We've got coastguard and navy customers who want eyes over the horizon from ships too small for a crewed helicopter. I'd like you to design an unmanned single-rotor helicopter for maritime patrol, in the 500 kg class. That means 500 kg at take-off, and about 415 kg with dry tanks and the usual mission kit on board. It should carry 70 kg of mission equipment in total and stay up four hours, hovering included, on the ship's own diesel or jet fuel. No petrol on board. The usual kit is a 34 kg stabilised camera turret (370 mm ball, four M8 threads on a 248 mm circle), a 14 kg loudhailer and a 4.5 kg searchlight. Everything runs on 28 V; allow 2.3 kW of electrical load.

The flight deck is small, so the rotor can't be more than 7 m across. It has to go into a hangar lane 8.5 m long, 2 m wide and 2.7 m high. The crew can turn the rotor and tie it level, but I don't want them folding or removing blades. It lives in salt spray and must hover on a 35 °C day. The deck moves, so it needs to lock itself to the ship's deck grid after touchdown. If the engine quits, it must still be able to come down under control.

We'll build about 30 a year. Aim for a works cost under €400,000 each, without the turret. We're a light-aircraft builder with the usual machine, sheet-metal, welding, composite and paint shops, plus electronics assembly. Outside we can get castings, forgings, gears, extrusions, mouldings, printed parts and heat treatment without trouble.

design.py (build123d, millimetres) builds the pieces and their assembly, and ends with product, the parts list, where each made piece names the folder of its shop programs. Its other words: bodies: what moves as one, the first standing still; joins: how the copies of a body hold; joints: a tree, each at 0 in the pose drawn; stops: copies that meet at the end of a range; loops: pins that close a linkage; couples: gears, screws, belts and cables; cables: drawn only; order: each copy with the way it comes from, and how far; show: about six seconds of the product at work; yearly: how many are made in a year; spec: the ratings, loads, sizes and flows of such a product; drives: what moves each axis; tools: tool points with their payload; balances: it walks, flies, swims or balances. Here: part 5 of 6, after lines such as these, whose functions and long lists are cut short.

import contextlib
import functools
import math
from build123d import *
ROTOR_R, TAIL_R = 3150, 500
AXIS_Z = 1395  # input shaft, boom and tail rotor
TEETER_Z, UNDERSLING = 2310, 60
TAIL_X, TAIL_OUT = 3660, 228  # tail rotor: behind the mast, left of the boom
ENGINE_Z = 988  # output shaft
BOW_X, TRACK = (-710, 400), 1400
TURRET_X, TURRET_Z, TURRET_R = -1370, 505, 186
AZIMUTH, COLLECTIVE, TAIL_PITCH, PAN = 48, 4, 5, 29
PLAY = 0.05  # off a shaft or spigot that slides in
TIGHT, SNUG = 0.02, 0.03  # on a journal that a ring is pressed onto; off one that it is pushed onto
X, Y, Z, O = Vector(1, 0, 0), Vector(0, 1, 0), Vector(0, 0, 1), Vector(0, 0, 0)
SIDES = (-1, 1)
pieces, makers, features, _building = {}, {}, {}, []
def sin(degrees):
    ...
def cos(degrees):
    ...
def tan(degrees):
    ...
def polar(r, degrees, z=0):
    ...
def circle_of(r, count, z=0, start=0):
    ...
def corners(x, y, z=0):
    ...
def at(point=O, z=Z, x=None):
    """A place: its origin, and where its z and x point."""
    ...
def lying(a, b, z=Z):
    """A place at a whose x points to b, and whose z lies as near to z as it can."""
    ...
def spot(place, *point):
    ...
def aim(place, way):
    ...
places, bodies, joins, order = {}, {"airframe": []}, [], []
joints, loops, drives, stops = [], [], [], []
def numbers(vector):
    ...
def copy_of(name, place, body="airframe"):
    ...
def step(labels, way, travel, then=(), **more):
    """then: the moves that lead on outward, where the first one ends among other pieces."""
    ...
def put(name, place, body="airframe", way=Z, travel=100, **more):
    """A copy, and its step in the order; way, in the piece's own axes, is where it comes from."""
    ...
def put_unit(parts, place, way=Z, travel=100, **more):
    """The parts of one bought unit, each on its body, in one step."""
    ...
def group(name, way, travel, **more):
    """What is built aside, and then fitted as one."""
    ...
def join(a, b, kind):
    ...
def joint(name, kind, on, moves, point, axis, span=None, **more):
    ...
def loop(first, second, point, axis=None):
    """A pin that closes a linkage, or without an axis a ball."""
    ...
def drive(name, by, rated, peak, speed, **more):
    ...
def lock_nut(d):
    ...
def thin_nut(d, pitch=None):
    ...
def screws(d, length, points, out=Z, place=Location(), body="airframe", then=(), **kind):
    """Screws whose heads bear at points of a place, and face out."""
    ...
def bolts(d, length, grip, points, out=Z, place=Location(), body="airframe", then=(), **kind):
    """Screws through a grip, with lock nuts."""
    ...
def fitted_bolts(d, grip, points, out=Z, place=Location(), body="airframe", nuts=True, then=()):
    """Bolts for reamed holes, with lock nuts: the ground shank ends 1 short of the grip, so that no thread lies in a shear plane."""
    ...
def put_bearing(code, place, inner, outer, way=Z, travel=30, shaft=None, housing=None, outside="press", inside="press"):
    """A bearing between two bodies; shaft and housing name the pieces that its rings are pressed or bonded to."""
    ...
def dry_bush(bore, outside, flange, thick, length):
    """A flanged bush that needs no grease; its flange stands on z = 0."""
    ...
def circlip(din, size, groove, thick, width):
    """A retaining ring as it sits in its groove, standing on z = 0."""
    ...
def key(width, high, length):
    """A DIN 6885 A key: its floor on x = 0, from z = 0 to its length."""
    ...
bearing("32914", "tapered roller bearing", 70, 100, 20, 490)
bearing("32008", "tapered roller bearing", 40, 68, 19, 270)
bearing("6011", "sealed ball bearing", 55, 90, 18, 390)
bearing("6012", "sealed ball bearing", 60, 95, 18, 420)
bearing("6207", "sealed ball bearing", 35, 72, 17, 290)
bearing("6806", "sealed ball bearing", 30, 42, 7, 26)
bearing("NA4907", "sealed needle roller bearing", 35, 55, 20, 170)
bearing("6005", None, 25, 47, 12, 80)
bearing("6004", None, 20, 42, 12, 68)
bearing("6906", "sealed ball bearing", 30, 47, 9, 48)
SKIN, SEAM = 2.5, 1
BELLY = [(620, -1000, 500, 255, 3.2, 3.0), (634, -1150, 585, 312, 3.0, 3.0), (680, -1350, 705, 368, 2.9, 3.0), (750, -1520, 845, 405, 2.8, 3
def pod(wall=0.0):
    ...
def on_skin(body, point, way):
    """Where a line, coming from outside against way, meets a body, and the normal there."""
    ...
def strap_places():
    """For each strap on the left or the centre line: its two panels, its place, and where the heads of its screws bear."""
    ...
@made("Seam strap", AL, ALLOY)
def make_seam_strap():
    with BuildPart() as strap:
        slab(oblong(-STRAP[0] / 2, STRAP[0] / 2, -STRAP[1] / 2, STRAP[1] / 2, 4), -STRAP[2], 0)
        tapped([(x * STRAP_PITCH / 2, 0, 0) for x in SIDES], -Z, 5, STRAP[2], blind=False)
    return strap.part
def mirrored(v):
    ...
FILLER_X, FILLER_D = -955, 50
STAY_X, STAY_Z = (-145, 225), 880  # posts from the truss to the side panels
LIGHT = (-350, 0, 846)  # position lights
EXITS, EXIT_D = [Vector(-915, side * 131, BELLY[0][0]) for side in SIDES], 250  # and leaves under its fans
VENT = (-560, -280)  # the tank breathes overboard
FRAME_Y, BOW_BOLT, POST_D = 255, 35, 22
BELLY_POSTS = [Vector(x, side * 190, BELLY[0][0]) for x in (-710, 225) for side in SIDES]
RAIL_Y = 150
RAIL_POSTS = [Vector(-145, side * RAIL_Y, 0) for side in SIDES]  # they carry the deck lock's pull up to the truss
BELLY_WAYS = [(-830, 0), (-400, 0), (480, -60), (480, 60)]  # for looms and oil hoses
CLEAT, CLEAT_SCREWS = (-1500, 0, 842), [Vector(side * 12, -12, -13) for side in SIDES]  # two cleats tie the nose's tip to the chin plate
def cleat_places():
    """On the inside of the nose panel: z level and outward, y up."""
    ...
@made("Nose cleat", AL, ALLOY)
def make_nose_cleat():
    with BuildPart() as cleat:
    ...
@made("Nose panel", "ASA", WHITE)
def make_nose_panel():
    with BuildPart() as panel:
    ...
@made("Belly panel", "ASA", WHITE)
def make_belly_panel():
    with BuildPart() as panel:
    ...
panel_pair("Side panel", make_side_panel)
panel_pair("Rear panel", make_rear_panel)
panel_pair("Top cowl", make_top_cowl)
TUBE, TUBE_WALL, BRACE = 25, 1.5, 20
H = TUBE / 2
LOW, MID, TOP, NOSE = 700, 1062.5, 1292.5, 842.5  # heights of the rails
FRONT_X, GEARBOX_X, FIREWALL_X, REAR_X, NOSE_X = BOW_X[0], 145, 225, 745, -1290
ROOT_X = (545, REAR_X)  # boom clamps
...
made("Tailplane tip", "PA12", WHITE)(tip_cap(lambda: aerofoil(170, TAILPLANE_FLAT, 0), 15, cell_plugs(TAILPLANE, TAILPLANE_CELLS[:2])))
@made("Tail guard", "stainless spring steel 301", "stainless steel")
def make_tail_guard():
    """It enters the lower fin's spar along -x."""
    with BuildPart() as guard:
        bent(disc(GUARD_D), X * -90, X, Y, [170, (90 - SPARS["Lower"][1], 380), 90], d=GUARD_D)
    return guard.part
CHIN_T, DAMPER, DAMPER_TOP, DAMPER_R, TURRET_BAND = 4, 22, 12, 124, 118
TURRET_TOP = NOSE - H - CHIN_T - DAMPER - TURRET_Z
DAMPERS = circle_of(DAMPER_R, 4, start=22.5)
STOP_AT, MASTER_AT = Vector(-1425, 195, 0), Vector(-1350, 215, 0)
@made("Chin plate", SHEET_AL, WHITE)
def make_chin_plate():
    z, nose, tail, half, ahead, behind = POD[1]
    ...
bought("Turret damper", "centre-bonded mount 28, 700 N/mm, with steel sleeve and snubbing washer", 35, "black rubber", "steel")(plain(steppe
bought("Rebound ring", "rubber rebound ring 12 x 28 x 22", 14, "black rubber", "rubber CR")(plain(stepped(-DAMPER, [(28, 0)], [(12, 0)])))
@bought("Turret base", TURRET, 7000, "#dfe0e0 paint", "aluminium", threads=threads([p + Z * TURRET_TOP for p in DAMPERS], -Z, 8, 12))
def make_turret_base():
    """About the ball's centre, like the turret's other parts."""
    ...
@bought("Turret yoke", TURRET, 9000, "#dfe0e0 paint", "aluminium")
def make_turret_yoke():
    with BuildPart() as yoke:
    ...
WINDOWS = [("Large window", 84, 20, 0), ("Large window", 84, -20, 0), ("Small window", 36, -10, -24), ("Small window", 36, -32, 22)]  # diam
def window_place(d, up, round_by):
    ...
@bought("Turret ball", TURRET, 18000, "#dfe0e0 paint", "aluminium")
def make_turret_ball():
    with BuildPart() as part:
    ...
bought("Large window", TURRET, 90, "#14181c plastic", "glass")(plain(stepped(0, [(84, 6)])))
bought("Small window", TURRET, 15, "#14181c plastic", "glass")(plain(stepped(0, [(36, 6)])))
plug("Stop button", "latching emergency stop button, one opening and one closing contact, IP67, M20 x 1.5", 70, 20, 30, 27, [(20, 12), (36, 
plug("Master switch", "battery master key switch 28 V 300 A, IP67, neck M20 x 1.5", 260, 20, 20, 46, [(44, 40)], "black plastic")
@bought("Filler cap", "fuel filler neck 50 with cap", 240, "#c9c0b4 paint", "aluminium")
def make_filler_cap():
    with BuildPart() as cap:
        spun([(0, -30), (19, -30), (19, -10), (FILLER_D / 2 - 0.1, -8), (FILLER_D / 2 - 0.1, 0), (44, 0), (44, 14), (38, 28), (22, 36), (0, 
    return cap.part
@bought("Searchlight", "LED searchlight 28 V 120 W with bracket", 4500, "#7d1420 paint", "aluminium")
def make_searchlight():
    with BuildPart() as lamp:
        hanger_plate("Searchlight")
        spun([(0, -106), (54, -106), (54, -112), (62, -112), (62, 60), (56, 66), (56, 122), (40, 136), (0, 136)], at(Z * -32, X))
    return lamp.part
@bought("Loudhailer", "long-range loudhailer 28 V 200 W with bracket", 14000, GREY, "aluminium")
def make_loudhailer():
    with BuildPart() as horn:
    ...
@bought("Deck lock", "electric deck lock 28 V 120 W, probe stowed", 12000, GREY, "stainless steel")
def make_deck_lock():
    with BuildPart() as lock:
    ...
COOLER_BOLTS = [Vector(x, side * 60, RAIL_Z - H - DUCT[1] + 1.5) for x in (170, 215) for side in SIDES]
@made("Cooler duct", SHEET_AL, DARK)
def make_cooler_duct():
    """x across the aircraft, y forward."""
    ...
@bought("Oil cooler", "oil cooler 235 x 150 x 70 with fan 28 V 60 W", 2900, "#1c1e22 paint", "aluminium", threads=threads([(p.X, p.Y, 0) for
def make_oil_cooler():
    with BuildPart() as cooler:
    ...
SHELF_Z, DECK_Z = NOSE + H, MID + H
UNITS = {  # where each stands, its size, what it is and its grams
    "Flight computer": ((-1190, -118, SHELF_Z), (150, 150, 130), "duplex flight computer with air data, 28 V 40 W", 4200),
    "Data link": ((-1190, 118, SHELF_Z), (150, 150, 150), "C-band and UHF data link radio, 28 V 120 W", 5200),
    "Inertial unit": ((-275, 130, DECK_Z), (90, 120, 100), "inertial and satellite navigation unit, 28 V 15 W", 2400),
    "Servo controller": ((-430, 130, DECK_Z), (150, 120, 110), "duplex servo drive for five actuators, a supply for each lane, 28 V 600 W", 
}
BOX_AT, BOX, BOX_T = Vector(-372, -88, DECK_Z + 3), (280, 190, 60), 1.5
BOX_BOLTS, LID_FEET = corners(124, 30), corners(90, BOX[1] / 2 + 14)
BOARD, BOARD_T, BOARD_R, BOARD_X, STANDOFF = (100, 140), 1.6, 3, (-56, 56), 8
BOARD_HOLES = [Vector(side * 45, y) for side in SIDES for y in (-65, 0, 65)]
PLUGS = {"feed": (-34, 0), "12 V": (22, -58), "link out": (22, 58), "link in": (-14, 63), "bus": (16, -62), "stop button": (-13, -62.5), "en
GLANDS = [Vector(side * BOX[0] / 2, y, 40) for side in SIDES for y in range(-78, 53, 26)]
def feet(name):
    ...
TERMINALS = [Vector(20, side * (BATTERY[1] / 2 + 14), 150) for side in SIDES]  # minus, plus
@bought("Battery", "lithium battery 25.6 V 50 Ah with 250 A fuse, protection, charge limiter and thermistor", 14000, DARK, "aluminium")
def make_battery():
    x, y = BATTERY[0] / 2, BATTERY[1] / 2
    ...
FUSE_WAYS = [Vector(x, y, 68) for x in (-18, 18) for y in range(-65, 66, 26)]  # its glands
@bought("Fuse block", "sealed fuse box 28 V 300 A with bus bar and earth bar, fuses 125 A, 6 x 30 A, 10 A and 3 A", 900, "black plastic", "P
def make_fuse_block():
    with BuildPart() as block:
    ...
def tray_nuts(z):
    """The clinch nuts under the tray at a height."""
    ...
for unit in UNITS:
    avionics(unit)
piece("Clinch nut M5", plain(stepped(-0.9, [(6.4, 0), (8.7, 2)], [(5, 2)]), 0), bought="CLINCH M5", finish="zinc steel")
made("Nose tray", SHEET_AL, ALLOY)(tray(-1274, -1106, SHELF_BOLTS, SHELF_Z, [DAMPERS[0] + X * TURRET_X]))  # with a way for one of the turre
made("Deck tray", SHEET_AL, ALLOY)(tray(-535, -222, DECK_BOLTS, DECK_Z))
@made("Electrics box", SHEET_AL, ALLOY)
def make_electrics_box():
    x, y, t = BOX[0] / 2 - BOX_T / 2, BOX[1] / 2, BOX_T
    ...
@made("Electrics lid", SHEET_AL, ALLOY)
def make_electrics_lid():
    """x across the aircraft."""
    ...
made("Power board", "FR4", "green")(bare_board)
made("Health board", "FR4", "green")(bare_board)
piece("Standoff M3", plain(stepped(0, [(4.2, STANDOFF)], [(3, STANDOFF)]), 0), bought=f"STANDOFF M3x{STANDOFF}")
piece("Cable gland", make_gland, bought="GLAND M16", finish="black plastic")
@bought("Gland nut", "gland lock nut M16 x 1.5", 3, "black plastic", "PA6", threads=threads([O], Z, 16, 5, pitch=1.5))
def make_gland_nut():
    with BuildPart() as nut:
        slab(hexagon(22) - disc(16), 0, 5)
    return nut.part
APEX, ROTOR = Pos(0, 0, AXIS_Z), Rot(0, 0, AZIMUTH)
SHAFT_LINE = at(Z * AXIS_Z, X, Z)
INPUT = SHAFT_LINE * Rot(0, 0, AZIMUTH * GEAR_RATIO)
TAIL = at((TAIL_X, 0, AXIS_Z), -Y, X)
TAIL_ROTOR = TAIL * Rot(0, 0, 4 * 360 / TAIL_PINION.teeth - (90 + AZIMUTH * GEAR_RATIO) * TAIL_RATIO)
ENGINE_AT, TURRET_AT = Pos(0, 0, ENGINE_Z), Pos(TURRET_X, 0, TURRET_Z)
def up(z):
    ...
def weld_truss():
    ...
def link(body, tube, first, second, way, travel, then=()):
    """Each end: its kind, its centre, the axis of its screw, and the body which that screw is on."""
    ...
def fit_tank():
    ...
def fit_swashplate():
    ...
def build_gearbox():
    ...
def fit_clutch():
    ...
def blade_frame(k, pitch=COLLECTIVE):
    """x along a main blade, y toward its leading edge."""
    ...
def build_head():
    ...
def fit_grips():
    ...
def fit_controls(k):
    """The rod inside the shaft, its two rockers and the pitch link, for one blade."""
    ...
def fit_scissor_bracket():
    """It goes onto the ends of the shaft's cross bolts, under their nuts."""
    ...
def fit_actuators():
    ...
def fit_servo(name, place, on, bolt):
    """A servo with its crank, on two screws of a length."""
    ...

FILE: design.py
def fit_rod(name, pin, way, axis, crank, lever):
    place = at(pin, axis, way)
    put("Crank rod", place, name, travel=20)
    put("Shoulder screw", place, crank, travel=20)
    put("Shoulder screw", place * Pos(CRANK_LINK, 0, 0), lever, travel=20)
    joint(name, "hinge", crank, name, pin, axis)


def close_firewall():
    for side, hand in zip(SIDES, ("left", "right")):
        place = at(X * (FIREWALL_WEB + WING_T * (side < 0)), X * side, Y * side)
        with group(f"firewall wing {hand}", Y * side, 440):
            sheet = put(f"Firewall wing {hand}", place)
            join(put("Firewall seal", place, way=X, travel=430), sheet, "glue")
            for name, y, z in [("Loom grommet", *LEAD_HOLE), *(("Hose grommet", p.Y, p.Z) for p in COOLANT_PORTS)] * (side > 0):
                put(name, place * Pos(y, z, WING_T / 2), travel=10)
        bolts(6, 35, TUBE + WING_T, [(FIREWALL_WEB + WING_T, side * FRAME_Y, z) for z in WING_Z], X)
    for splice in SPLICES:
        place = at(X * (FIREWALL_WEB + WING_T), X, Y) * splice
        put("Firewall splice", place, travel=10)
        for p in SPLICE_BOLTS:
            under = WING_T if spot(splice, *p).Y > FIREWALL_TOP else 0.8
            bolts(5, 10, under + 0.8, [p - Z * under], -Z, place, button=True)


def fit_cooling():
    put("Radiator", Location(), way=-X, travel=35, then=[Z * -160])
    for side in SIDES:
        bolts(6, 40, TUBE + EAR_T, [(x, side * (FRAME_Y + H + EAR_T), NOSE) for x in RADIATOR_X], Y * side)
    for fan, end in zip(FANS, EXITS):
        join(put("Fan duct", at(fan, Z, end - fan), way=-Z, travel=30), "Radiator-1", "glue")
    put("Gear oil pump", Pos(PUMP_AT), way=-X)
    screws(6, 35, [(0, side * PUMP_BOLT, TUBE) for side in SIDES], Z, Pos(PUMP_AT))


def fit_engine():
    flange, servo = at((PULLEY_X[1], 0, ENGINE_Z), X, Z), ENGINE_AT * SERVO_ON_ENGINE
    lever = servo * Pos(-CRANK_LINK, 0, 0)
    with group("engine", -Z, 35, then=[X * 700]):
        step(unit := [copy_of("Engine", ENGINE_AT, "engine"), copy_of("Engine output shaft", flange, "engine output"), copy_of("Throttle lever", lever, "throttle lever")], None, 0)
        put("Lower pulley", flange * up(-PULLEY_W), "engine output", -Z, 30)
        screws(10, 20, circle_of(FLANGE_R, 6, -10), -Z, flange, "engine output")
        pin = fit_servo("throttle", servo, "engine", 35)
        fit_rod("throttle rod", pin, X, Z, "throttle", "throttle lever")
        put("Silencer", ENGINE_AT * Pos(SILENCER), "engine", X, 40)
        screws(8, 20, [p + X * 4 for p in SILENCER_PADS], X, ENGINE_AT, "engine")
    for x, way in zip(ARM_X, (-X, X)):
        pivot = at((x, FRAME_Y, ENGINE_Z), X, Y)
        with group(f"cradle arm {x:g}", Y, 180):
            arm = put("Cradle arm", pivot, "engine")
            join(put_unit([("Engine bush", "engine"), ("Engine bush sleeve", "airframe")], pivot, travel=30)[0], arm, "press")
        screws(10, 35, [(x, ENGINE_SIDE + 16, ENGINE_Z + side * ARM_BOLT) for side in SIDES], Y, body="engine")
        bolts(10, 65, TUBE + 24, [pivot.position + way * (TUBE + 12)], way)
    bolts(10, 45, 28, [(TENSIONER_X - 14, 0, ENGINE_Z + LUG_Z)], -X, body="tensioner ram", then=[Y * -170, Z * 500])
    put("Drive belt", SHAFT_LINE * up(PULLEY_X[0]), way=None, in_place="threaded")
    put("Heat shield", at(Y * -(FRAME_Y + H), -Y, X), travel=20)
    bolts(6, 35, TUBE + SHIELD_T, [(BOW_X[1], -FRAME_Y - H - SHIELD_T, z) for z in BAY_Z], -Y)
    for side, shield in zip(SIDES, (SHIELD_T, 0)):
        put("Fan plate", at(Y * (side * (BAY_Y + 1.5) + 1.5), -Y, X), way=X, travel=150)
        bolts(6, 40, TUBE + 3 + shield, [(REAR_X, side * (FRAME_Y + H + shield), z) for z in BAY_Z], Y * side)
    put("Bay fans", Location(), way=X)
    for side in SIDES:
        screws(6, 12, [p + Y * side * (BAY_Y + 3) for p in BAY_FAN_BOLTS], Y * side)
    joint("engine swing", "hinge", "airframe", "engine", (sum(ARM_X) / 2, FRAME_Y, ENGINE_Z), X)
    joint("engine output", "hinge", "engine", "engine output", flange.position, X)
    joint("throttle", "hinge", "engine", "throttle", servo.position, Z, [-35, 35])
    joint("throttle lever", "hinge", "engine", "throttle lever", lever.position, Z)
    loop("throttle rod", "throttle lever", pin + X * CRANK_LINK, Z)
    drive("main rotor", unit[:2], 996, 1100, 3480)  # 275 and 300 N m, less the tail rotor's 36.6, through belt and bevel pair, less 3%


def tail_blade_frame(k, pitch=TAIL_PITCH):
    """x along a tail blade, y toward its leading edge, z toward the boom."""
    return TAIL_ROTOR * up(TAIL_OUT) * Rot(180, 0, 0) * Rot(0, 0, 180 * k) * Rot(pitch, 0, 0)

def build_tail_drive():
    plug, gear = at((TAIL_X, 0, AXIS_Z), -X, -Y), at((TAIL_X, 0, AXIS_Z), -X, aim(INPUT, X))
    back, front, right = TAIL_CASE[1], TAIL_CASE[2], TAIL * at(O, -Z, X)
    put("Tail gear case", TAIL)
    with group("tail input", -X, 40):
        put("Tail input gear", gear, "input shaft")  # it stands on the anvil, and each bearing is pressed on by its inner ring
        put_bearing("6005", gear * up(36), "input shaft", "airframe", Z, 130, "Tail input gear-1", "Boom end plug-1", "glue")
        put("Boom end plug", plug, travel=130)
        put_bearing("6005", gear * up(TAIL_COUPLING - 12), "input shaft", "airframe", Z, 100, "Tail input gear-1", "Boom end plug-1", "glue")
    screws(6, 30, [p * PLUG_BOLT_R + Z * PLUG_FLOOR for p in PLUG_BOLTS], Z, plug)
    put("Flexible coupling", gear * up(TAIL_COUPLING), "input shaft", travel=90)
    put("Tail shaft", INPUT * at(Z * TAIL_SHAFT_X[0], -X, Z), "input shaft", -X, 50)
    fitted_bolts(6, 34, [(0, 17, TAIL_COUPLING + z) for z in COUPLING_BOLTS], Y, gear, "input shaft")
    with group("tail output", Y, 300):
        put("Tail rotor shaft", TAIL_ROTOR, "tail rotor")
        put(key(5, 5, 14), TAIL_ROTOR * Pos(5, 0, GEAR_KEY), "tail rotor", X, 10)
        put("Tail output gear", TAIL_ROTOR * at(O, -Z, X), "tail rotor", travel=40)
        put_bearing("6002", right * up(-back), "tail rotor", "airframe")
    put("Tail case cover", right, travel=30)
    screws(5, 12, circle_of(TAIL_BOLT_R, 4, 5 - back, 45), Z, right)
    put_bearing("6004", TAIL * up(TAIL_NECK - 15), "tail rotor", "airframe", travel=170)
    put("Tail case neck", TAIL, travel=210)
    screws(5, 12, circle_of(TAIL_BOLT_R, 4, front + 6, 45), Z, TAIL)
    joint("tail rotor", "hinge", "airframe", "tail rotor", TAIL.position, Y)


def fit_hangers():
    front, *others = (at((x, 0, AXIS_Z), X, Z if x == HANGER_X[-1] else Y) for x in HANGER_X)
    hangers = []
    for place in others[::-1]:
        with group(f"hanger {len(hangers) + 1}", -X, place.position.X + 20 - TAIL_SHAFT_X[0]):
            hangers.append(put("Shaft hanger", place))
            put_bearing("6906", place * up(-4.5), "input shaft", "airframe", housing=hangers[-1], outside="glue")
            join(put("Shaft liner", place, "input shaft", travel=20), "Tail shaft-1", "press")
    conduits = [put("Boom conduit", at((CONDUIT_X[0], 0, AXIS_Z + side * CONDUIT_R), Z * side, X), way=-X, travel=2300) for side in SIDES]
    hangers.append(put("Shaft hanger", front, way=-Z, travel=160))
    joins.extend([conduit, hanger, "glue"] for conduit in conduits for hanger in hangers)


def fit_tail_pitch():
    put(key(6, 6, 36), TAIL_ROTOR * Pos(6.5, 0, SLIDER_KEY), "tail rotor", X, 10)
    with group("pitch slider", -Y, 160):
        put("Pitch slider", TAIL_ROTOR * up(SPIDER), "pitch slider")
        with group("pitch ring", Y, 20):
            ring = put("Pitch ring", TAIL * up(RING), "pitch ring")
            put_bearing("6806", TAIL * up(RING - 3.5), "pitch slider", "pitch ring", -Z, housing=ring, outside="glue")
            put(circlip(472, 42, 44.5, 1.75, 4.1), TAIL * up(RING - 5.25), "pitch ring", -Z, 10)
        put(circlip(471, 30, 28.6, 1.5, 2.4), TAIL_ROTOR * up(RING - 5), "pitch slider", -Z, 10)
    put("Pitch fork", TAIL * up(RING), "pitch fork", -Y, 50)
    put("Fork bracket", TAIL * at(Y * -TAIL_CASE[0], -Y, X), travel=30)
    screws(4, 20, [BRACKET_HOLES[2] - Y * BRACKET_T], -Y, TAIL)
    for k, side in enumerate(SIDES, 1):
        put("Shoulder screw", TAIL * at((side * RING_FLAT, 0, RING), X * side), "pitch ring", travel=12)
        anchor = spot(TAIL, side * FORK_STEM, FORK_PIVOT, TAIL_SERVO.Z)
        fit_rod(f"fork link {k}", anchor, -Y, X * side, "airframe", "pitch fork")
        loop(f"fork link {k}", "pitch fork", anchor - Y * CRANK_LINK, X)
    servo = TAIL * SERVO_ON_TAIL
    pin = fit_servo("tail pitch", servo, "airframe", 50)
    fit_rod("tail pitch rod", pin, -Y, X, "tail pitch", "pitch fork")
    joint("tail pitch", "hinge", "airframe", "tail pitch", servo.position, X, [-22, 22])
    joint("pitch fork", "hinge", "tail pitch rod", "pitch fork", pin - Y * CRANK_LINK, X)
    joint("pitch ring", "hinge", "pitch fork", "pitch ring", spot(TAIL, 0, 0, RING), X)
    joint("pitch slider", "slide", "tail rotor", "pitch slider", spot(TAIL, 0, 0, SPIDER), -Y)
    for side in SIDES:
        loop("pitch ring", "pitch slider", spot(TAIL, 0, 0, RING + side * 3.5), Y)


def fit_tail_blade(k):
    grip, blade = f"tail blade {k + 1}", tail_blade_frame(k)
    fixed, turning = (tail_blade_frame(k, pitch) * at(O, X, Y) for pitch in (0, TAIL_PITCH))

    def with_needles(name, z):
        with group(f"{name} {k + 1}", aim(blade, X), 75):
            housing = put(name, turning, grip)
            join(put("Bearing HK2214", turning * up(z), grip, -Z, 40), housing, "press")

    with_needles("Tail grip cap", T_CAP[0])
    put_bearing("81104", fixed * up(T_THRUST[0]), "tail hub", grip, travel=60)
    put("Tail spindle spacer", fixed, "tail hub", travel=50)
    put(lock_nut(12), fixed * up(T_NUT), "tail hub", travel=20)
    with_needles("Tail grip", T_OUTER)
    for side in SIDES:
        screws(5, 25, [(a * T_GRIP_BOLT, side * T_GRIP_BOLT, T_CAP[0]) for a in SIDES], -Z, turning, grip, [aim(turning, Y * side * 60)])
    with group(grip, aim(blade, X), 50):
        spar = put("Tail blade", blade * Pos(TAIL_ROOT, 0, 0), grip)
        skins = [put("Tail blade skin", blade * at(X * x, out, Y), grip, travel=10) for x, out in ((TAIL_ROOT, Z), (TAIL_ROOT + T_LENGTH, -Z))]
        joins.extend([[*skins, "glue"]] + [[skin, spar, "glue"] for skin in skins])
        join(put("Tail blade tip", blade * Pos(TAIL_R - TAIL_CAP, 0, 0), grip, X, 20), spar, "glue")
    fitted_bolts(6, 22, [(x, 0, -11) for x in T_BOLTS], -Z, blade, grip)


def fit_tail_rotor():
    fit_tail_pitch()
    centre = tail_blade_frame(0, 0)
    with group("tail rotor", -Y, 60):
        hub = put("Tail hub", centre * at(O, X, Y), "tail hub")
        for side in SIDES:
            join(put(dry_bush(8, 10, 15, 1, 9.5), centre * at(Y * side * (T_SLOT - 1), Y * side), "tail hub", -Z, 12, then=[Y * -30]), hub, "press")
        fit_tail_blade(0)
        fit_tail_blade(1)
    put("Teeter bolt", centre * at(Y * 22.5, Y), "tail rotor", travel=60)
    put(lock_nut(6), centre * at(Y * -22.5, -Y), "tail rotor", travel=15)
    put("Set screw M8x20, thread lock", TAIL_ROTOR * up(TAIL_OUT + 24 - SNUG / 2), "tail rotor", travel=25)
    joint("tail teeter", "hinge", "tail rotor", "tail hub", centre.position, aim(centre, Y), [-TAIL_TEETER, TAIL_TEETER], holds_by="load")
    stops.extend({"joint": "tail teeter", "at": side * TAIL_TEETER, "between": [hub, "Tail rotor shaft-1"]} for side in SIDES)
    for k in range(2):
        grip, body, blade = f"tail blade {k + 1}", f"tail link {k + 1}", tail_blade_frame(k)
        foot, tip, axis = spot(tail_blade_frame(k, 0), TAIL_BALL, TAIL_ARM, TAIL_OUT - SPIDER), spot(blade, TAIL_BALL, TAIL_ARM, 0), aim(blade, X)
        link(body, "Link barrel", ("Rod end M6", foot, axis, "pitch slider"), ("Rod end M6", tip, axis, grip), aim(tail_blade_frame(k, 0), Y), 30)
        screws(6, 25, [foot + axis * EYE_W / 2], axis, body="pitch slider")
        screws(6, 25, [tip - axis * EYE_W / 2], -axis, body=grip)
        joint(f"tail blade pitch {k + 1}", "hinge", "tail hub", grip, spot(blade, T_THRUST[0], 0, 0), axis)
        joint(body, "ball", "pitch slider", body, foot, Y)
        loop(body, grip, tip)


def close_clamp(x, saddle):
    light = x not in (*ROOT_X, STRUT_HEAD.X)
    cap = put("Band cap" if light else "Clamp cap", at((x, 0, AXIS_Z), X, Y), way=Y, travel=90)
    d, length, bolt, ear = (4, 16, BAND_BOLT, 7) if light else (6, 25, EAR_BOLT, 13)
    screws(d, length, [(x, side * bolt, AXIS_Z + ear) for side in SIDES])
    joins.extend([half, "Tail boom-1", "clamp"] for half in (cap, saddle))


def fit_fin(fin, out):
    place, (spar, _), (high, sweep) = at(Vector(FIN_X, 0, AXIS_Z) + out * (BOOM_R + FOOT_T), out, X), SPARS[fin], FINS[fin]
    with group(f"{fin} fin", out, 30):
        foot = put("Fin foot", place * up(-BOOM_R - FOOT_T) * Rot(0, 0, -90))
        root = put(f"{fin} root rib", place, travel=20)
        tube = put(f"{fin} fin spar", place * lying(*spar, Y), way=X, travel=20)
        tip = put(f"{fin} tip rib", place, travel=20)
        joins.extend([a, b, "weld"] for a, b in ((foot, root), (root, tube), (tip, tube)))
        if fin == "Upper":
            join(put("Tailplane seat", place * Pos(sweep, 0, high), travel=20), tip, "weld")
        skins = [put(f"{fin} fin {hand}", place, way=Y * side, travel=40) for hand, side in zip(("left", "right"), SIDES)]
        joins.extend([[*skins, "glue"]] + [[skin, rib, "glue"] for skin in skins for rib in (root, tip)])
    for way in (out * cos(FOOT_LEAN) + Y * side * sin(FOOT_LEAN) for side in SIDES):
        screws(5, 12, [Vector(x, 0, AXIS_Z) + way * (BOOM_R + FOOT_T) for x in FIN_BOLTS], way, button=True)
    if fin == "Lower":
        join(put("Tail guard", place * at(spar[1], Y, spar[1] - spar[0]), way=X, travel=110), tube, "glue")
    else:
        wing = place * at((sweep - TAILPLANE_LEAD, -TAILPLANE_SPAN / 2, high + SEAT_T + TAILPLANE_FLAT / 2), Z, Y)
        plane = put("Tailplane", wing, travel=30)
        bolts(5, 25, TAILPLANE_FLAT + SEAT_T, TAILPLANE_BOLTS, Z, place * Pos(sweep, 0, high + SEAT_T + TAILPLANE_FLAT), button=True)
        for end in (Pos(TAILPLANE_SPAN, 0, 0), Rot(0, 180, 0)):
            join(put("Tailplane tip", wing * end, way=X, travel=20), plane, "glue")


def fit_boom():
    with group("boom", X, 70, then=[Z * 120, X * 200]):
        put("Tail boom", Pos(BOOM_X[0], 0, AXIS_Z))
        with group("tail drive", X, BOOM_X[1] + 20 - TAIL_SHAFT_X[0]):
            build_tail_drive()
            fit_hangers()
        for x, out in BOOM_SCREWS:
            screws(5, 10, [Vector(x, 0, AXIS_Z) + out * BOOM_R], out, button=True)
        for x, out in BOOM_WAYS:
            put("Boom grommet", at(Vector(x, 0, AXIS_Z) + out * BOOM_R, out), travel=6)
        fit_fin("Upper", Z)
        fit_fin("Lower", -Z)
        for x, fittings in zip(CLAMP_X, BOOM_FITTINGS):
            close_clamp(x, put("Strut saddle" if x == STRUT_HEAD.X else "Clamp saddle", at((x, 0, AXIS_Z), X, -Y), way=Y, travel=90))
            for name, out in zip(fittings, (Z, -Z)):
                if name:
                    put(name, at(Vector(x, 0, AXIS_Z) + out * PEDESTAL, out, X), travel=20)
        fit_tail_rotor()
    fitted_bolts(6, 34, [(0, 17, COUPLING_X + COUPLING_BOLTS[1])], Y, INPUT, "input shaft")
    for k, x in enumerate(ROOT_X, 1):
        close_clamp(x, f"Root saddle-{k}")


def fit_avionics():
    for name, z in (("Nose tray", SHELF_Z), ("Deck tray", DECK_Z)):
        with group(name, Z, 5, then=[Y * 560]):
            sheet = put(name, up(z))
            step(nuts := [copy_of("Clinch nut M5", at(p + Z * z, -Z)) for p in tray_nuts(z)], -Z, 5)
            joins.extend([nut, sheet, "press"] for nut in nuts)
    for side in SIDES:
        bolts(6, 35, TUBE + 3, [p + Z * 3 for p in DECK_BOLTS if p.Y * side > 0], then=[Y * side * 200])
    bolts(6, 40, CHIN_T + TUBE + 3, [p - Z * (TUBE + CHIN_T) for p in SHELF_BOLTS], -Z, button=True)
    put("Fuse block", Pos(FUSES_AT))
    bolts(6, 40, TUBE + 4, [(0, side * FUSES_BOLT, 4) for side in SIDES], Z, Pos(FUSES_AT))
    place = Pos(BOX_AT)
    with group("electrics box", Z, 30, then=[X * -60, Z * 300]):
        base = put("Electrics box", place)
        for name, x in zip(("Power board", "Health board"), BOARD_X):
            for p in BOARD_HOLES:
                join(put("Standoff M3", place * Pos(p + X * x), way=-Z, travel=12), base, "press")
            put(name, place * Pos(x, 0, STANDOFF), travel=70)
            screws(3, 8, BOARD_HOLES, Z, place * Pos(x, 0, STANDOFF + BOARD_T))
        for p in GLANDS:
            put("Cable gland", place * at(p, (p.X, 0, 0)), travel=12)
            put("Gland nut", place * at(p, (-p.X, 0, 0)) * up(BOX_T), travel=10)
    screws(5, 12, BOX_BOLTS, Z, place * up(BOX_T))
    put("Electrics lid", place * Rot(0, 0, 90), travel=80)
    screws(5, 12, LID_FEET, Z, place * up(BOX_T))


def fit_chin():
    plate = up(NOSE - H - CHIN_T)
    with group("chin", -Z, 60):
        put("Chin plate", plate)
        for p in DAMPERS:
            mount = put("Turret damper", plate * Pos(p + X * TURRET_X), travel=30)
            join(put("Rebound ring", plate * Pos(p + X * TURRET_X), way=-Z, travel=30), mount, "press")
        put("Stop button", plate * at(STOP_AT, -Z), travel=35)
        put("Master switch", plate * Pos(MASTER_AT) * up(CHIN_T), travel=35)
        for place in cleat_places():
            put("Nose cleat", place, way=Y, travel=20)
            screws(5, 16, [p - Y * CHIN_T for p in CLEAT_SCREWS], -Y, place, button=True)
    bolts(6, 40, TUBE + CHIN_T, [(p.X, p.Y, 0) for p in CHIN_BOLTS], -Z, plate, button=True)


def fit_turret():
    ball = TURRET_AT * Rot(0, 0, PAN)
    unit = [copy_of("Turret base", TURRET_AT), copy_of("Turret yoke", ball, "turret yoke"), copy_of("Turret ball", ball, "turret ball")]
    step(unit + [copy_of(name, ball * window_place(*sizes), "turret ball") for name, *sizes in WINDOWS], -Z, 40)
    screws(8, 50, DAMPERS, Z, TURRET_AT * up(TURRET_TOP + DAMPER + CHIN_T + DAMPER_TOP))
    joint("turret pan", "hinge", "airframe", "turret yoke", spot(ball, 0, 0, TURRET_TOP - 45), Z)
    joint("turret tilt", "hinge", "turret yoke", "turret ball", ball.position, aim(ball, Y), [-110, 20])
    drive("turret pan", unit[:2], 8, 20, 60)
    drive("turret tilt", unit[1:], 8, 20, 60)


def fit_units():
    for name, (where, *_) in UNITS.items():
        put(name, Pos(where) * up(3), travel=250)
        screws(5, 12, feet(name), Z, Pos(where) * up(7))
    put("Battery", Pos(BATTERY_AT), travel=250)
    screws(6, 25, [p + Z * 4 for p in BATTERY_BOLTS])

@functools.cache
def seams():
    """Each strap's place, with the two panels that it ties and the heads of their screws."""
    out, name = [], lambda panel, hand: panel if panel in pieces else f"{panel} {hand}"
    for first, second, place, heads in strap_places():
        other = at(mirrored(place.position), mirrored(aim(place, Z)), mirrored(aim(place, X)))
        for where, hands in [(place, ("left", "right"))] if first == second else [(place, ("left", "left")), (other, ("right", "right"))]:
            out.append((where, dict(zip(map(name, (first, second), hands), heads))))
    return out


def fit_panel(panel, way, travel):
    """A panel brings the straps for the panels that follow it."""
    mine = [(place, heads[panel], any(other in places for other in heads)) for place, heads in seams() if panel in heads]
    with group(panel, way, travel):
        put(panel, Location())
        if panel.startswith("Side"):
            lamp = at(*on_skin(pod(), LIGHT, way))
            put("Position light", lamp * up(PLAY), travel=20)
            put(lock_nut(8), lamp * at(Z * -(SKIN + 2 * PLAY), -Z), travel=15)
        for place, head, there in mine:
            if not there:
                put("Seam strap", place, way=-Z, travel=8)
                screws(5, 10, [head], Z, place, button=True)
    for place, head, there in mine:
        if there:
            screws(5, 10, [head], Z, place, button=True)


def fit_bushed(title, name, place, way, travel, bushes, how):
    """A tube with the crush bushes in its holes."""
    with group(title, way, travel):
        tube = put(name, place)
        step(labels := [copy_of(*bush) for bush in bushes], Z, 45)
        joins.extend([bush, tube, how] for bush in labels)
    return tube


def fit_bow(title, place):
    bow = fit_bushed(title, "Skid bow", place, Z, 600, [(f"Bow bush M{size}", place * Pos(p)) for size, points in BOW_HOLES.items() for p in points], "glue")
    for side in SIDES:
        for out in (Z, -Z):
            join(put("Bow doubler", place * at(Y * side * FRAME_Y + out * BOW[1] / 2, out), travel=10), bow, "glue")


def fit_gear():
    fit_panel("Belly panel", -Z, 260)
    step([copy_of("Panel washer", at(p, -Z)) for p in BELLY_POSTS], -Z, 10)
    screws(8, 20, [p - Z * 2 for p in BELLY_POSTS], -Z, button=True)
    mounts = [p + X * x for x in BOW_X for p in corners(BOW_BOLT, FRAME_Y)]
    for p in mounts:
        put("Bow post", Pos(p) * up(BOW_Z + BOW[1] / 2 + BOW_PAD), way=-Z, travel=90)
    for p in RAIL_POSTS:
        put("Rail post", Pos(p) * up(RAIL_Z + H), way=-Z, travel=130)
    with group("skid gear", -Z, 120):
        bows = [Pos(x, 0, BOW_Z) for x in BOW_X]
        fit_bow("front bow", bows[0])
        for side in SIDES:
            bushes = [(f"Frame bush M{size}", Pos(x, side * RAIL_Y, RAIL_Z)) for x, size in RAIL_HOLES]
            rail = fit_bushed(f"rail {side}", "Payload rail", Pos(RAIL_X[0], side * RAIL_Y, RAIL_Z), -Z, 30, bushes, "weld")
            for x, out in zip(RAIL_X, (-X, X)):
                join(put("Rail plug", at((x, side * RAIL_Y, RAIL_Z), out), travel=20), rail, "press")
        fit_bow("rear bow", bows[1])
        for bow in bows:
            bolts(8, 80, BOW[1] + TUBE, [(0, side * RAIL_Y, BOW[1] / 2) for side in SIDES], Z, bow)
        for side, name in zip(SIDES, ("Skid left", "Skid right")):
            legs, skid_at = [bow * leg_place(side) for bow in bows], Pos(0, side * TRACK / 2, SKID_Z)
            for leg in legs:
                put("Leg foot", leg, way=-Z, travel=160)
                bolts(8, 65, FOOT_W - 6, [(0, side * (FOOT_W / 2 - 3), FOOT_PIN)], Y * side, leg, button=True)
            with group(name, aim(legs[0], -Z), 60):
                tube = put(name, skid_at)
                join(put("Wheel lug", skid_at * at((WHEEL_LUG_X, 0, SKID_Z), -Y, X), way=Y, travel=20), tube, "weld")
                rise = Vector(-cos(SKID_RISE), 0, sin(SKID_RISE))
                for end in (at(X * SKID_X[1], X), at(X * SKID_X[0] + rise * SKID_TIP, rise)):
                    join(put("Skid plug", skid_at * end, travel=30), tube, "press")
            for leg in legs:
                bolts(8, 65, FOOT_W - 2, [(a * FOOT_BOLT, side * (FOOT_W / 2 - 1), 0) for a in SIDES], Y * side, leg, button=True)
            put("Strut lug", bows[1] * at((0, -side * (STRUT_FOOT.Y + 19), BOW[1] / 2), -Y, X), way=Y, travel=20)
        screws(8, 55, corners(STRUT_BOLT, -STRUT_FOOT.Y - 19, -BOW[1] / 2), -Z, bows[1])
        put("Belly antenna", bows[1] * at((0, ANTENNA_Y, -BOW[1] / 2 - BOW_PAD), -Z), travel=65)
        put(lock_nut(8), bows[1] * Pos(0, ANTENNA_Y, BOW[1] / 2 + BOW_PAD), travel=15)
        for name, xs in HUNG.items():
            duct = name == "Cooler duct"
            put(name, at(Z * (RAIL_Z - H), Z, Y) if duct else Pos(xs[0], 0, RAIL_Z - H), way=-Z, travel=60)
            bolts(6, 35 if duct else 40, TUBE + (1.5 if duct else 5), [(x, side * RAIL_Y, RAIL_Z + H) for x in xs for side in SIDES])
        put("Oil cooler", up(COOLER_BOLTS[0].Z), travel=180)
        screws(6, 12, [p - Z * 1.5 for p in COOLER_BOLTS], -Z)
    screws(10, 140, [p + Z * (BOW_Z - BOW[1] / 2 - BOW_PAD) for p in mounts], -Z)
    screws(10, 160, [p + Z * (RAIL_Z - H) for p in RAIL_POSTS], -Z)


def close_shell():
    for name in ("Side panel", "Rear panel", "Top cowl"):
        for hand, side in zip(("left", "right"), SIDES):
            fit_panel(f"{name} {hand}", Y * side, 440)
            if name == "Side panel":
                screws(6, 20, [(x, side * (0.2 - on_skin(pod(), (x, 0, STAY_Z), -Y)[0].Y), STAY_Z) for x in STAY_X], Y * side, button=True)
    fit_panel("Nose panel", -X, 720)
    for place in cleat_places():
        screws(5, 16, [Z * (SKIN + 0.4)], Z, place, button=True)
    join(put("Filler cap", at(*on_skin(pod(), (FILLER_X, 0, 0), Z)), travel=40), "Nose panel-1", "glue")  # only its neck is bonded, and the cap unscrews


def fit_struts():
    for side in SIDES:
        ends = [p if side < 0 else mirrored(p) for p in (STRUT_FOOT, STRUT_HEAD)]
        with group(f"strut {side}", Y * side, 60):
            tube = put("Boom strut", lying(*ends) * Pos(STRUT_END[1], 0, 0))
            for a, b in (ends, ends[::-1]):
                join(put("Strut end", at(a, b - a), way=-Z, travel=50), tube, "glue")
                put(thin_nut(8), at(a, a - b) * up(-STRUT_END[0]), travel=20)
                step([copy_of("Rod end M8", lying(a, b, Y)), copy_of("Rod end M8 ball", at(a, Y))], a - b, 25)
        screws(8, 35, [p + Y * side * 9 for p in ends], Y * side)


def fit_blades():
    for k in range(2):
        grip, root = f"blade {k + 1}", blade_frame(k) * Pos(BLADE_ROOT, 0, 0)
        with group(grip, aim(root, X), 120):
            blade = put("Blade spar", root, grip)
            for name, place, way, travel in (("Nose rod", Pos(0, NOSE_ROD[1]), X, BLADE_LENGTH), ("Root filler", Pos(0, FILLER[2]), -X, FILLER_LENGTH), ("Balance block", Pos(BLADE_LENGTH - TIP_BLOCK, FILLER[2]), X, TIP_BLOCK)):
                join(put(name, root * place, grip, way, travel + 10), blade, "glue")
            put("Set screw M8x20, thread lock", root * at((BLADE_LENGTH, BALANCE_SCREWS[1], 0), X), grip, travel=25)
            slope = at((0, *skin_line(CREST)), (0, -SKIN_FALL, 1), X)
            lower = put("Blade skin", root * at(X * BLADE_LENGTH, -Z, -X) * slope, grip, travel=20)
            inside = [put(name, root, grip, travel=20) for name in ("Blade core", "Edge strip")]
            upper = put("Blade skin", root * slope, grip, travel=20)
            joins.extend([skin, other, "glue"] for skin in (lower, upper) for other in (blade, *inside))
            for name, way in (("Upper doubler", Z), ("Lower doubler", -Z)):
                join(put(name, root, grip, way, 20), blade, "glue")
            join(put("Blade tip", root * Pos(BLADE_LENGTH, 0, 0), grip, X, 30), blade, "glue")
        fitted_bolts(12, 2 * JAW + 26, [(x, 0, JAW + 13) for x in ROOT_HOLES], Z, root, grip)


def build():
    weld_truss()
    fit_tank()
    fit_swashplate()
    with group("transmission", Z, 260):
        build_gearbox()
        fit_clutch()
        with group("head", Z, 140):
            build_head()
        fitted_bolts(10, 2 * HEAD[0], [(HEAD[0], 0, TEETER_Z + z) for z in HEAD_BOLTS], X, ROTOR, "rotor")
        fit_grips()
        fit_controls(0)
        fit_controls(1)
        fit_scissor_bracket()
    screws(10, 70, [p + Z * (TOP + H - GEARBOX_TUBE) for p in GEARBOX_FEET], -Z)
    for fit in (fit_actuators, close_firewall, fit_engine, fit_boom, fit_chin, fit_avionics, fit_cooling, fit_gear, fit_turret, fit_units, close_shell, fit_struts, fit_blades, lay_supply, lay_nose_looms, lay_engine_loom, lay_aft_looms, lay_hoses):
        fit()


# ================================================================ looms and hoses
# Plugs, lugs, hose clamps and ties are left off, and a lead of several cores is one cable
# Supply
#   28 V bus, in the fuse block: the engine's generator (2.5 kW, 90 A) through a 125 A fuse, and the 50 Ah battery through its 250 A fuse and the 300 A master switch
#   The loads take 82 A in a hover; the battery gives what deck lock, clutch and the actuators' peaks add
#   Battery, generator, starter (200 A for some seconds) and earth straps: single cores of 25 mm2 on studs, with the welded truss as their return. All other leads have a return core
#   Fuse block, 30 A and 2 x 4 mm2 each: radiator fan 1 and 2 (18 A each), lane A and B of the servo controller, power board (21 A), health board (23 A)
#   Fuse block, small ways: 10 A for the engine's control unit, which runs the second fuel pump; 3 A for the flight computer's second lane
#   Power board, blade fuses: loudhailer 10 A, turret 7.5, data link 7.5, gear oil pump 5, flight computer 3, inertial unit 2; 12 V 0.6 A for altimeter and speed pickup
#   Health board, relays and blade fuses: clutch 2 x 5 A, starter solenoid 7.5, first fuel pump 5, bay fans 5, oil fan 5, deck lock 7.5, lights 7.5; 3.3 V for its controller
# Drivers and inputs
#   Swashplate actuators (3 x 4.3 A), throttle and tail pitch servos (2 x 1.6 A), with their encoders: the servo controller, one shielded lead each
#   Flight computer: one lead each to the servo controller, the data link, the inertial unit (with its supply) and the engine's control unit
#   Belt tensioner (2.1 A, self-locking) with its potentiometer: two changeover relays that reverse it, and an input of the health board
#   Starter: its solenoid from the health board, its motor from the bus bar
#   Fuel pumps: either feeds the engine alone; the first hangs on a closed contact, so it runs on if the health board's controller fails
#   Turret pan and tilt: its own drivers and slip ring, on the turret lead
#   Speed pickup (12 V), chip detector, fuel level, gear oil pressure and heat, bus voltage: inputs of the health board, which talks CAN to the flight computer
#   Stop button: one contact grounds the stop input of the engine's control unit, which cuts injection and the second pump, and pulls the first pump's relay open;
#     the other cuts the starter's relay. The clutch keeps its supply and is run slack, and the actuators stay powered. In flight the data link gives the same stop
cables, LEVEL, POWER, HEALTH = [], BOX_AT.Z + GLANDS[0].Z, *BOARD_X
RED = "#c0281e plastic"


def cable(d, *points, onto="airframe", held=1, finish="black rubber"):
    """A lead along straight runs with round bends. The body that it reaches holds so many of its last bends, and the run before them flexes."""
    line = [Vector(p) for p in points]
    ways = [(b - a).normalized() for a, b in zip(line, line[1:])]
    through = [(line[0], ways[0])]
    for corner, a, b in zip(line[1:], ways, ways[1:]):
        back = 3.5 * d * tan(a.get_angle(b) / 2)
        through += [(corner - a * max(back, 2), a), (corner + b * max(back, 2), b)]
    through.append((line[-1], ways[-1]))
    cables.append({"d": d, "finish": finish, "through": [["airframe" if k < len(through) - 2 * held - 1 else onto, numbers(p), numbers(way)] for k, (p, way) in enumerate(through)]})


def core(k, of=7):
    """Where the k-th of a loom's thin leads lies across it."""
    p = polar(4.3, 60 * k) * (k > 0) if of == 7 else polar(2.4 * (of > 1), 360 * k / of)
    return Vector(0, p.X, p.Y)


def from_socket(unit, side, high, k=0):
    """Out of a unit's socket, up to a height."""
    where, (_, wide, top), *_ = UNITS[unit]
    p = Vector(where) + Vector(core(k).Z * 1.5, side * wide / 4 + core(k).Y * 1.5, top + 17)
    return [p, Vector(p.X, p.Y, high + core(k).Z)]


def on_board(board, x, y, high=8):
    return BOX_AT + Vector(board + x, -y, STANDOFF + BOARD_T + high)


def from_box(board, gland, out, k=0, of=1, plug=None):
    """From a plug on a board, through a gland and so far out of the box. Without a name, the plug is one of the row of outlets."""
    p = BOX_AT + GLANDS[gland] + core(k, of)
    way = X * (1 if GLANDS[gland].X > 0 else -1)
    if plug:
        start = on_board(board, *PLUGS[plug])
        return [start, Vector(start.X, start.Y, p.Z + 8), p - way * 24, p + way * out]
    start = on_board(board, 32, 0.62 * (BOX_AT.Y - p.Y), 16)
    return [start, Vector(start.X + way.X * 18, start.Y, p.Z), p - way * 16, p + way * out]


def from_fuses(way, high):
    """Out of a gland of the fuse block, up to a height."""
    p = FUSES_AT + FUSE_WAYS[way]
    return [p, Vector(p.X, p.Y, high)]


def through_firewall(hole, k=0, of=7, before=30, after=30):
    p = Vector(FIREWALL_WEB, *LOOM_HOLES[hole]) + core(k, of)
    return [p - X * before, p + X * after]


def into_boom(side, out, x, k):
    """From one side of the belt into the upper (1) or the lower (-1) conduit, and along it."""
    p = Vector(0, 0, AXIS_Z + out * CONDUIT_R) + core(k)
    return [Vector(400, side * 170, p.Z), p + X * (CONDUIT_X[0] - 35), p + X * x]


def to_fitting(side, clamp, out, k):
    """Along a conduit, out through its wall and the boom's, and to the foot of a fitting."""
    x, level = CLAMP_X[clamp] - WAY_AHEAD, lambda r: AXIS_Z + out * r
    foot = CLAMP_X[clamp] - FOOT_REACH[BOOM_FITTINGS[clamp][out < 0]]
    return [*into_boom(side, out, x - 80, k), (x, 0, level(CONDUIT_R)), (x, 0, level(PEDESTAL + 6)), (foot, 0, level(PEDESTAL + 6))]


def lay_supply():
    minus, plus = (BATTERY_AT + p for p in TERMINALS)
    master, earth = MASTER_AT + Z * (NOSE - H + 40), BATTERY_BOLTS[2] + Vector(0, -5, 9.5)
    cable(10, minus, minus - Y * 75, earth - Y * 75, earth)
    cable(10, plus, (plus.X, master.Y - 11, plus.Z), master - Y * 11, finish=RED)
    cable(10, master + Y * 11, master + Vector(0, 11, 120), (-1100, 215, 1120), (-850, 143, 1185), *from_fuses(3, 1185)[::-1], finish=RED)
    starter = [(375, 190, 860), (410, 138, 860), (450, 138, 860)]
    generator = [(368, 205, 930), (368, 205, 765), (368, -175, 765), (368, -175, 893), (425, -175, 893)]
    for way, side, end in ((5, 1, starter), (11, -1, generator)):
        start, hole = from_fuses(way, 1185), Vector(FIREWALL_WEB, LEAD_HOLE[0] + 5.5 * side, LEAD_HOLE[1])
        cable(10, *start, (start[1].X, hole.Y, 1185), (-520, hole.Y, hole.Z), hole + X * 50, *end, onto="engine", held=len(end) - 1, finish=RED)
    x = ARM_X[0] - 42
    cable(10, (x, FRAME_Y - 8, ENGINE_Z), (x, 190, ENGINE_Z), (x, 125, ENGINE_Z - 45), (x, 82, ENGINE_Z - 45), onto="engine")  # earth strap
    for way, plug in zip((1, 2), FAN_PLUGS):
        cable(8, *from_fuses(way, 1175), (plug.X - 12, plug.Y, 1175), plug + Z * 60, plug, finish=RED)
    for way, board, gland, plug in ((6, HEALTH, 5, "bus"), (7, POWER, 4, "feed")):
        start, p, end = from_fuses(way, 1175), BOX_AT + GLANDS[gland], on_board(board, *PLUGS[plug], 16)
        cable(8, *start, (-670 + 12 * (way - 6), p.Y, 1165), (-600, p.Y, p.Z), p + X * 30, end, finish=RED)
    for way, k in ((8, 3), (9, 6)):
        cable(8, *from_fuses(way, 1255), *from_socket("Servo controller", -1, 1255, k)[::-1], finish=RED)
    cable(4, *from_fuses(0, 1165), (-1000, -60, 1130), *from_socket("Flight computer", -1, 1090)[::-1], finish=RED)
    cable(3, on_board(POWER, *PLUGS["link out"]), on_board(POWER, *PLUGS["link out"], 44), on_board(HEALTH, *PLUGS["link in"], 44), on_board(HEALTH, *PLUGS["link in"]))  # 12 V and bus voltage


def lay_nose_looms():
    stop, under, drop = STOP_AT + Z * (NOSE - H - CHIN_T + 30), BELLY[0][0] + 35, -654  # leads go down ahead of the tank
    for k, (board, plug) in enumerate(((POWER, None), (POWER, "12 V"), (HEALTH, "CAN"))):
        end = from_socket("Flight computer", -1, 0, 2 * k + 1)[0]
        cable(4, *from_box(board, 0, 120, k, 3, plug), (end.X, end.Y, LEVEL + core(k, 3).Z), end)
    round_battery = [(-1290, -232, 960), (-1492, -150, 910), (-1492, 0, 910), (-1492, 0, NOSE), (TURRET_X, 0, NOSE)]
    cable(6, *from_box(POWER, 1, 180), (-1100, -222, 1090), *round_battery, (TURRET_X, 0, TURRET_Z + TURRET_TOP + 14))
    cable(6, *from_box(POWER, 11, 62), (-170, -36, 1185), (-780, -36, 1185), *from_socket("Data link", -1, 1100)[::-1])
    cable(4, *from_box(HEALTH, 3, 290, 0, 3, "stop button"), (-1080, 205, 1040), (-1290, 205, 930), (stop.X, 180, 930), stop + Z * 25, stop)
    cable(4, *from_box(HEALTH, 3, 142, 1, 3), (drop, 0, under), (BELLY_WAYS[0][0], 0, under), (BELLY_WAYS[0][0], 0, RAIL_Z - H + 30))  # searchlight
    plug = PUMP_AT + PUMP_PLUG
    cable(4, *from_box(POWER, 3, 150, 2, 3), plug + Vector(0, 35, 45), plug + Y * 35, plug)  # gear oil pump and its sensors
    ends = [[(-400, -6, 399), (-475, -6, 399)], [(-400, 0, 470), (-362, 0, 470)], [(-400, 6, 590), (0, 6, 590), (30, 6, 560), (60, 6, 560)]]  # loudhailer, deck lock, oil fan
    for k, end in enumerate(ends):
        y = end[0][1]
        cable(4, *from_box(HEALTH if k else POWER, 2, 142, k, 3), (drop, y - 20, under), (-600, y, under), (-400, y, under), *end)
    cable(6, *from_socket("Flight computer", 1, 1130), (-760, -70, 1285), (-560, 60, 1285), (-340, 100, 1270), *from_socket("Inertial unit", -1, 1270)[::-1])
    cable(4, *from_socket("Flight computer", 1, 1130, 1), (-760, -60, 1278), (-560, 70, 1278), *from_socket("Servo controller", -1, 1270, 1)[::-1])
    cable(4, *from_socket("Flight computer", 1, 1075, 2), *from_socket("Data link", -1, 1075, 5)[::-1])
    beside = [(-790, 233, 900), (drop, 233, 760), (165, 233, 760), *through_firewall(3, before=18, after=50), (330, 190, under)]
    cable(4, *from_socket("Data link", 1, 1060, 1), *beside, (480, 69, under), (480, 69, 550), (480, -250, 550), (BOW_X[1] + 14, ANTENNA_Y, 562))  # belly antenna


def over_tank(gland, k, of, plug=None):
    """Out of the box's rear, and down to a level between the tank and the swashplate."""
    start = from_box(HEALTH, gland, 62, k, of, plug)
    return [*start, Vector(start[-1].X, start[-1].Y, 1044)]


def lay_engine_loom():
    """Its leads reach the engine beside its pivot, where it moves least."""
    pumps = Vector(TANK_X + TANK_PORTS[1].X, TANK_PORTS[1].Y, LOW + H + TANK[2] + 11)
    right = lambda x, k: Vector(x, 224, 1112) + core(k)
    starts = [
        [*from_fuses(10, 1170), (-600, 224, 1170), right(-520, 0)],  # supply
        [*from_socket("Flight computer", 1, 1130, 6), (-800, 190, 1215), (-600, 224, 1185), right(-520, 1)],
        [*over_tank(6, 0, 3, "engine"), (-170, 224, 1044), right(-60, 2)],  # stop line
        [pumps + Y * 8, pumps + Vector(0, 8, 22), (170, -60, 1065), (170, 150, 1065)],  # second fuel pump
    ]
    for k, start in enumerate(starts):
        plug = Vector(470 + 6 * k, 92, ENGINE_Z + 108)
        cable(4, *start, *[right(150, k)] * (k < 3), *through_firewall(2, k), (plug.X, 195, plug.Z), plug, onto="engine")
    cable(4, *over_tank(9, 1, 2), (-170, 219, 1044), right(-60, 4), right(150, 4), *through_firewall(2, 4), (450, 205, 1096), (470, 205, 860), (470, 174, 860), onto="engine", held=2)  # starter solenoid
    cable(6, *from_box(HEALTH, 7, 60), (-110, -150, 1095), (pumps.X, pumps.Y, 1095), pumps)  # first fuel pump and level sensor


ACTUATOR_ROUTES = [[(-200, 195, 1234)], [(-330, 60, 1238)], [(-330, -195, 1234)]]


def lay_aft_looms():
    left, right = (Vector(0, side * 218, 1240) for side in SIDES)
    cable(6, *from_box(HEALTH, 8, 55, plug="sensors"), (-177, -114, 1232), (-115, -50, 1232), (-115, 0, 1288), (-86, 0, 1288))  # chip detector
    cable(4, *from_box(HEALTH, 9, 45, 0, 2, "sensors"), (-172, -88, 1170), (-165, 110, 1170), (-100, 130, 1265), (0, 130, 1286), (0, 93, 1286))  # speed pickup
    for k, lamp in enumerate(places["Position light"], 1):
        stud = spot(lamp, 0, 0, -15)
        y = math.copysign(345, stud.Y)
        cable(3, *over_tank(6, k, 3), (-215, y, 1044), (stud.X, y, stud.Z), stud)
    for k, end in enumerate(ACTUATOR_ROUTES):
        plug = spot(places["Actuator case"][k], 190, 43, 0)
        cable(6, *from_socket("Servo controller", 1, 1238, k + 1), *end, plug - Z * 50, plug, onto=f"actuator {k + 1}")
    rise = lambda k: [*from_box(HEALTH, 10, 48, k, 3), Vector(-184, -62, 1215) + core(k, 3), left + X * -120 + core(k)]
    cable(4, *rise(0), *through_firewall(0), (405, -160, 1275), (405, 175, 1275), (370.5, 175, 1250), (370.5, 135, 1250), onto="tensioner")
    cable(4, *rise(1), *through_firewall(0, 1), (760, -205, 1240), (875, -40, 1240), (875, -40, 1210))  # bay fans
    cable(4, *rise(2), *through_firewall(0, 2), *to_fitting(-1, 2, 1, 3))  # beacon
    for k, clamp in ((3, 4), (4, 0), (5, 1)):  # altimeter and its antennas
        cable(4, *from_socket("Flight computer", 1, 1130, k), left + X * -700 + core(k), left + X * -120 + core(k), *through_firewall(0, k), *to_fitting(-1, clamp, -1, k))

    def aft(unit, k):
        start = [*from_socket(unit, 1, 1110, k), right + X * -700 + core(k)] if unit == "Data link" else from_socket(unit, 1, 1240, k)
        return [*start, right + X * -180 + core(k), *through_firewall(1, k)]

    for k, clamp in enumerate((4, 0, 1)):  # satellite antennas and compass
        cable(4, *aft("Inertial unit", k), *to_fitting(1, clamp, 1, k))
    for k, out in ((3, 1), (4, -1)):  # link antennas
        cable(4, *aft("Data link", k), *to_fitting(1, 3, out, 6))
    throttle, tail = (spot(place, 66, 0, -40) for place in places["Servo case"])
    cable(4, *aft("Servo controller", 5), (455, 205, 1150), (455, throttle.Y, throttle.Z + 60), (455, throttle.Y, throttle.Z), throttle, onto="engine", held=2)
    low = AXIS_Z - 57.5
    cable(4, *aft("Servo controller", 6), *into_boom(1, -1, CONDUIT_X[1] + 20, 0), (TAIL_X - 150, 0, low), (TAIL_X - 48, 0, low), (tail.X, 52, low), (tail.X, 52, low - 30), (tail.X, 30, low - 30), tail + Y * 10, tail)


def lay_hoses():
    neck, (cap, out) = Vector(TANK_X + TANK_PORTS[0].X, 0, LOW + H + TANK[2] + 12), on_skin(pod(), (FILLER_X, 0, 0), Z)
    cable(38, cap - out * 30, cap - out * 130, neck + Z * 150, neck)
    cable(6, neck + Vector(0, -19, -4), (*VENT, neck.Z - 4), (*VENT, BELLY[0][0] + 8))  # vent
    for side in SIDES:  # fuel, and its return
        way, z = [p + Y * side * 4.5 for p in through_firewall(4, 0, 1, 90 + side * 4.5, 220)], ENGINE_Z - 10 + side * 12
        cable(8, (74, -150 + side * 5, 1045), (way[0].X, -150 + side * 5, 1045), *way, (605, way[0].Y, z), (605, 143, z), onto="engine")
    for side, stub, z in zip(SIDES, COOLANT_PORTS, (ENGINE_Z - 48, ENGINE_Z + 62)):
        port, (x, y) = Vector(262, side * 95, COOLER_BOLTS[0].Z + 22), BELLY_WAYS[2 + (side > 0)]
        cable(16, port, (x, y - side * 3, port.Z), (x, y - side * 3, 690), (x + 200, y, 690), (x + 200, y, ENGINE_Z - 228), onto="engine")  # engine oil
        cable(32, stub, (330, stub.Y, stub.Z), (490, stub.Y, z), (670, stub.Y, z), (670, ENGINE_SIDE, z), onto="engine")  # coolant
    # Gear oil: from the gearbox's floor to the pump, through the radiator, and from jet to jet
    drain, inlet, outlet = FLOOR_PORTS[2] + Vector(0, -10, AXIS_Z - 17), PUMP_AT + PUMP_INLET, PUMP_AT + PUMP_OUTLET
    mast, mesh, pinion = (p + Z * AXIS_Z for p in (MAST_JET - Y * 16, MESH_JET + Z * (COVER_FACE + 16), Vector(PINION_JET.Z, 0, PINION_JET.X + 16)))
    cable(14, drain, drain - Y * 50, (0, -305, 1240), (inlet.X, -305, inlet.Z), inlet)
    cable(12, outlet, (outlet.X, outlet.Y, OIL_PORTS[0].Z), OIL_PORTS[0])
    cable(10, OIL_PORTS[1], OIL_PORTS[1] + X * 80, (-650, -200, 1320), (-330, mast.Y, mast.Z), mast - X * 8)
    cable(8, mast + X * 8, mast + X * 50, (mesh.X, mast.Y, mesh.Z), mesh - Y * 8)
    cable(8, mesh + Y * 8, mesh + Y * 75, (pinion.X, 75, mesh.Z), pinion + Y * 22, pinion + Y * 8)


if __name__ == "__main__":
    build()
    assembly = Compound(children=[
        *[place * makers["Lower longeron"]() for place in places["Lower longeron"]],  # Lower longeron
        *[place * makers["Floor tube"]() for place in places["Floor tube"]],  # Floor tube
        *[place * makers["Cross tube"]() for place in places["Cross tube"]],  # Cross tube
        *[place * makers["Keel tube"]() for place in places["Keel tube"]],  # Keel tube
        *[place * makers["Floor brace"]() for place in places["Floor brace"]],  # Floor brace
        *[place * makers["Front upright"]() for place in places["Front upright"]],  # Front upright
        *[place * makers["Front tube"]() for place in places["Front tube"]],  # Front tube
        *[place * makers["Mast upright"]() for place in places["Mast upright"]],  # Mast upright
        *[place * makers["Firewall upright"]() for place in places["Firewall upright"]],  # Firewall upright
        *[place * makers["Engine upright"]() for place in places["Engine upright"]],  # Engine upright
        *[place * makers["Top longeron"]() for place in places["Top longeron"]],  # Top longeron
        *[place * makers["Rear upright"]() for place in places["Rear upright"]],  # Rear upright
        *[place * makers["Front rail"]() for place in places["Front rail"]],  # Front rail
        *[place * makers["Mid rail"]() for place in places["Mid rail"]],  # Mid rail
        *[place * makers["Nose longeron"]() for place in places["Nose longeron"]],  # Nose longeron
        *[place * makers["Nose post"]() for place in places["Nose post"]],  # Nose post
        *[place * makers["Turret beam"]() for place in places["Turret beam"]],  # Turret beam
        *[place * makers["Gearbox tube"]() for place in places["Gearbox tube"]],  # Gearbox tube
        *[place * makers["Boom tube"]() for place in places["Boom tube"]],  # Boom tube
        *[place * makers["Swash tube"]() for place in places["Swash tube"]],  # Swash tube
        *[place * makers["Nose brace"]() for place in places["Nose brace"]],  # Nose brace
        *[place * makers["Tank brace"]() for place in places["Tank brace"]],  # Tank brace
        *[place * makers["Shoulder brace"]() for place in places["Shoulder brace"]],  # Shoulder brace
        *[place * makers["Keel brace"]() for place in places["Keel brace"]],  # Keel brace
        *[place * makers["Gearbox brace"]() for place in places["Gearbox brace"]],  # Gearbox brace
        *[place * makers["Belt bay brace"]() for place in places["Belt bay brace"]],  # Belt bay brace
        *[place * makers["Engine brace"]() for place in places["Engine brace"]],  # Engine brace
        *[place * makers["Rear stay"]() for place in places["Rear stay"]],  # Rear stay
        *[place * makers["Gearbox bush"]() for place in places["Gearbox bush"]],  # Gearbox bush
        *[place * makers["Frame nut"]() for place in places["Frame nut"]],  # Frame nut
        *[place * makers["Frame bush M10"]() for place in places["Frame bush M10"]],  # Frame bush M10
        *[place * makers["Frame bush M8"]() for place in places["Frame bush M8"]],  # Frame bush M8
        *[place * makers["Frame bush M6"]() for place in places["Frame bush M6"]],  # Frame bush M6
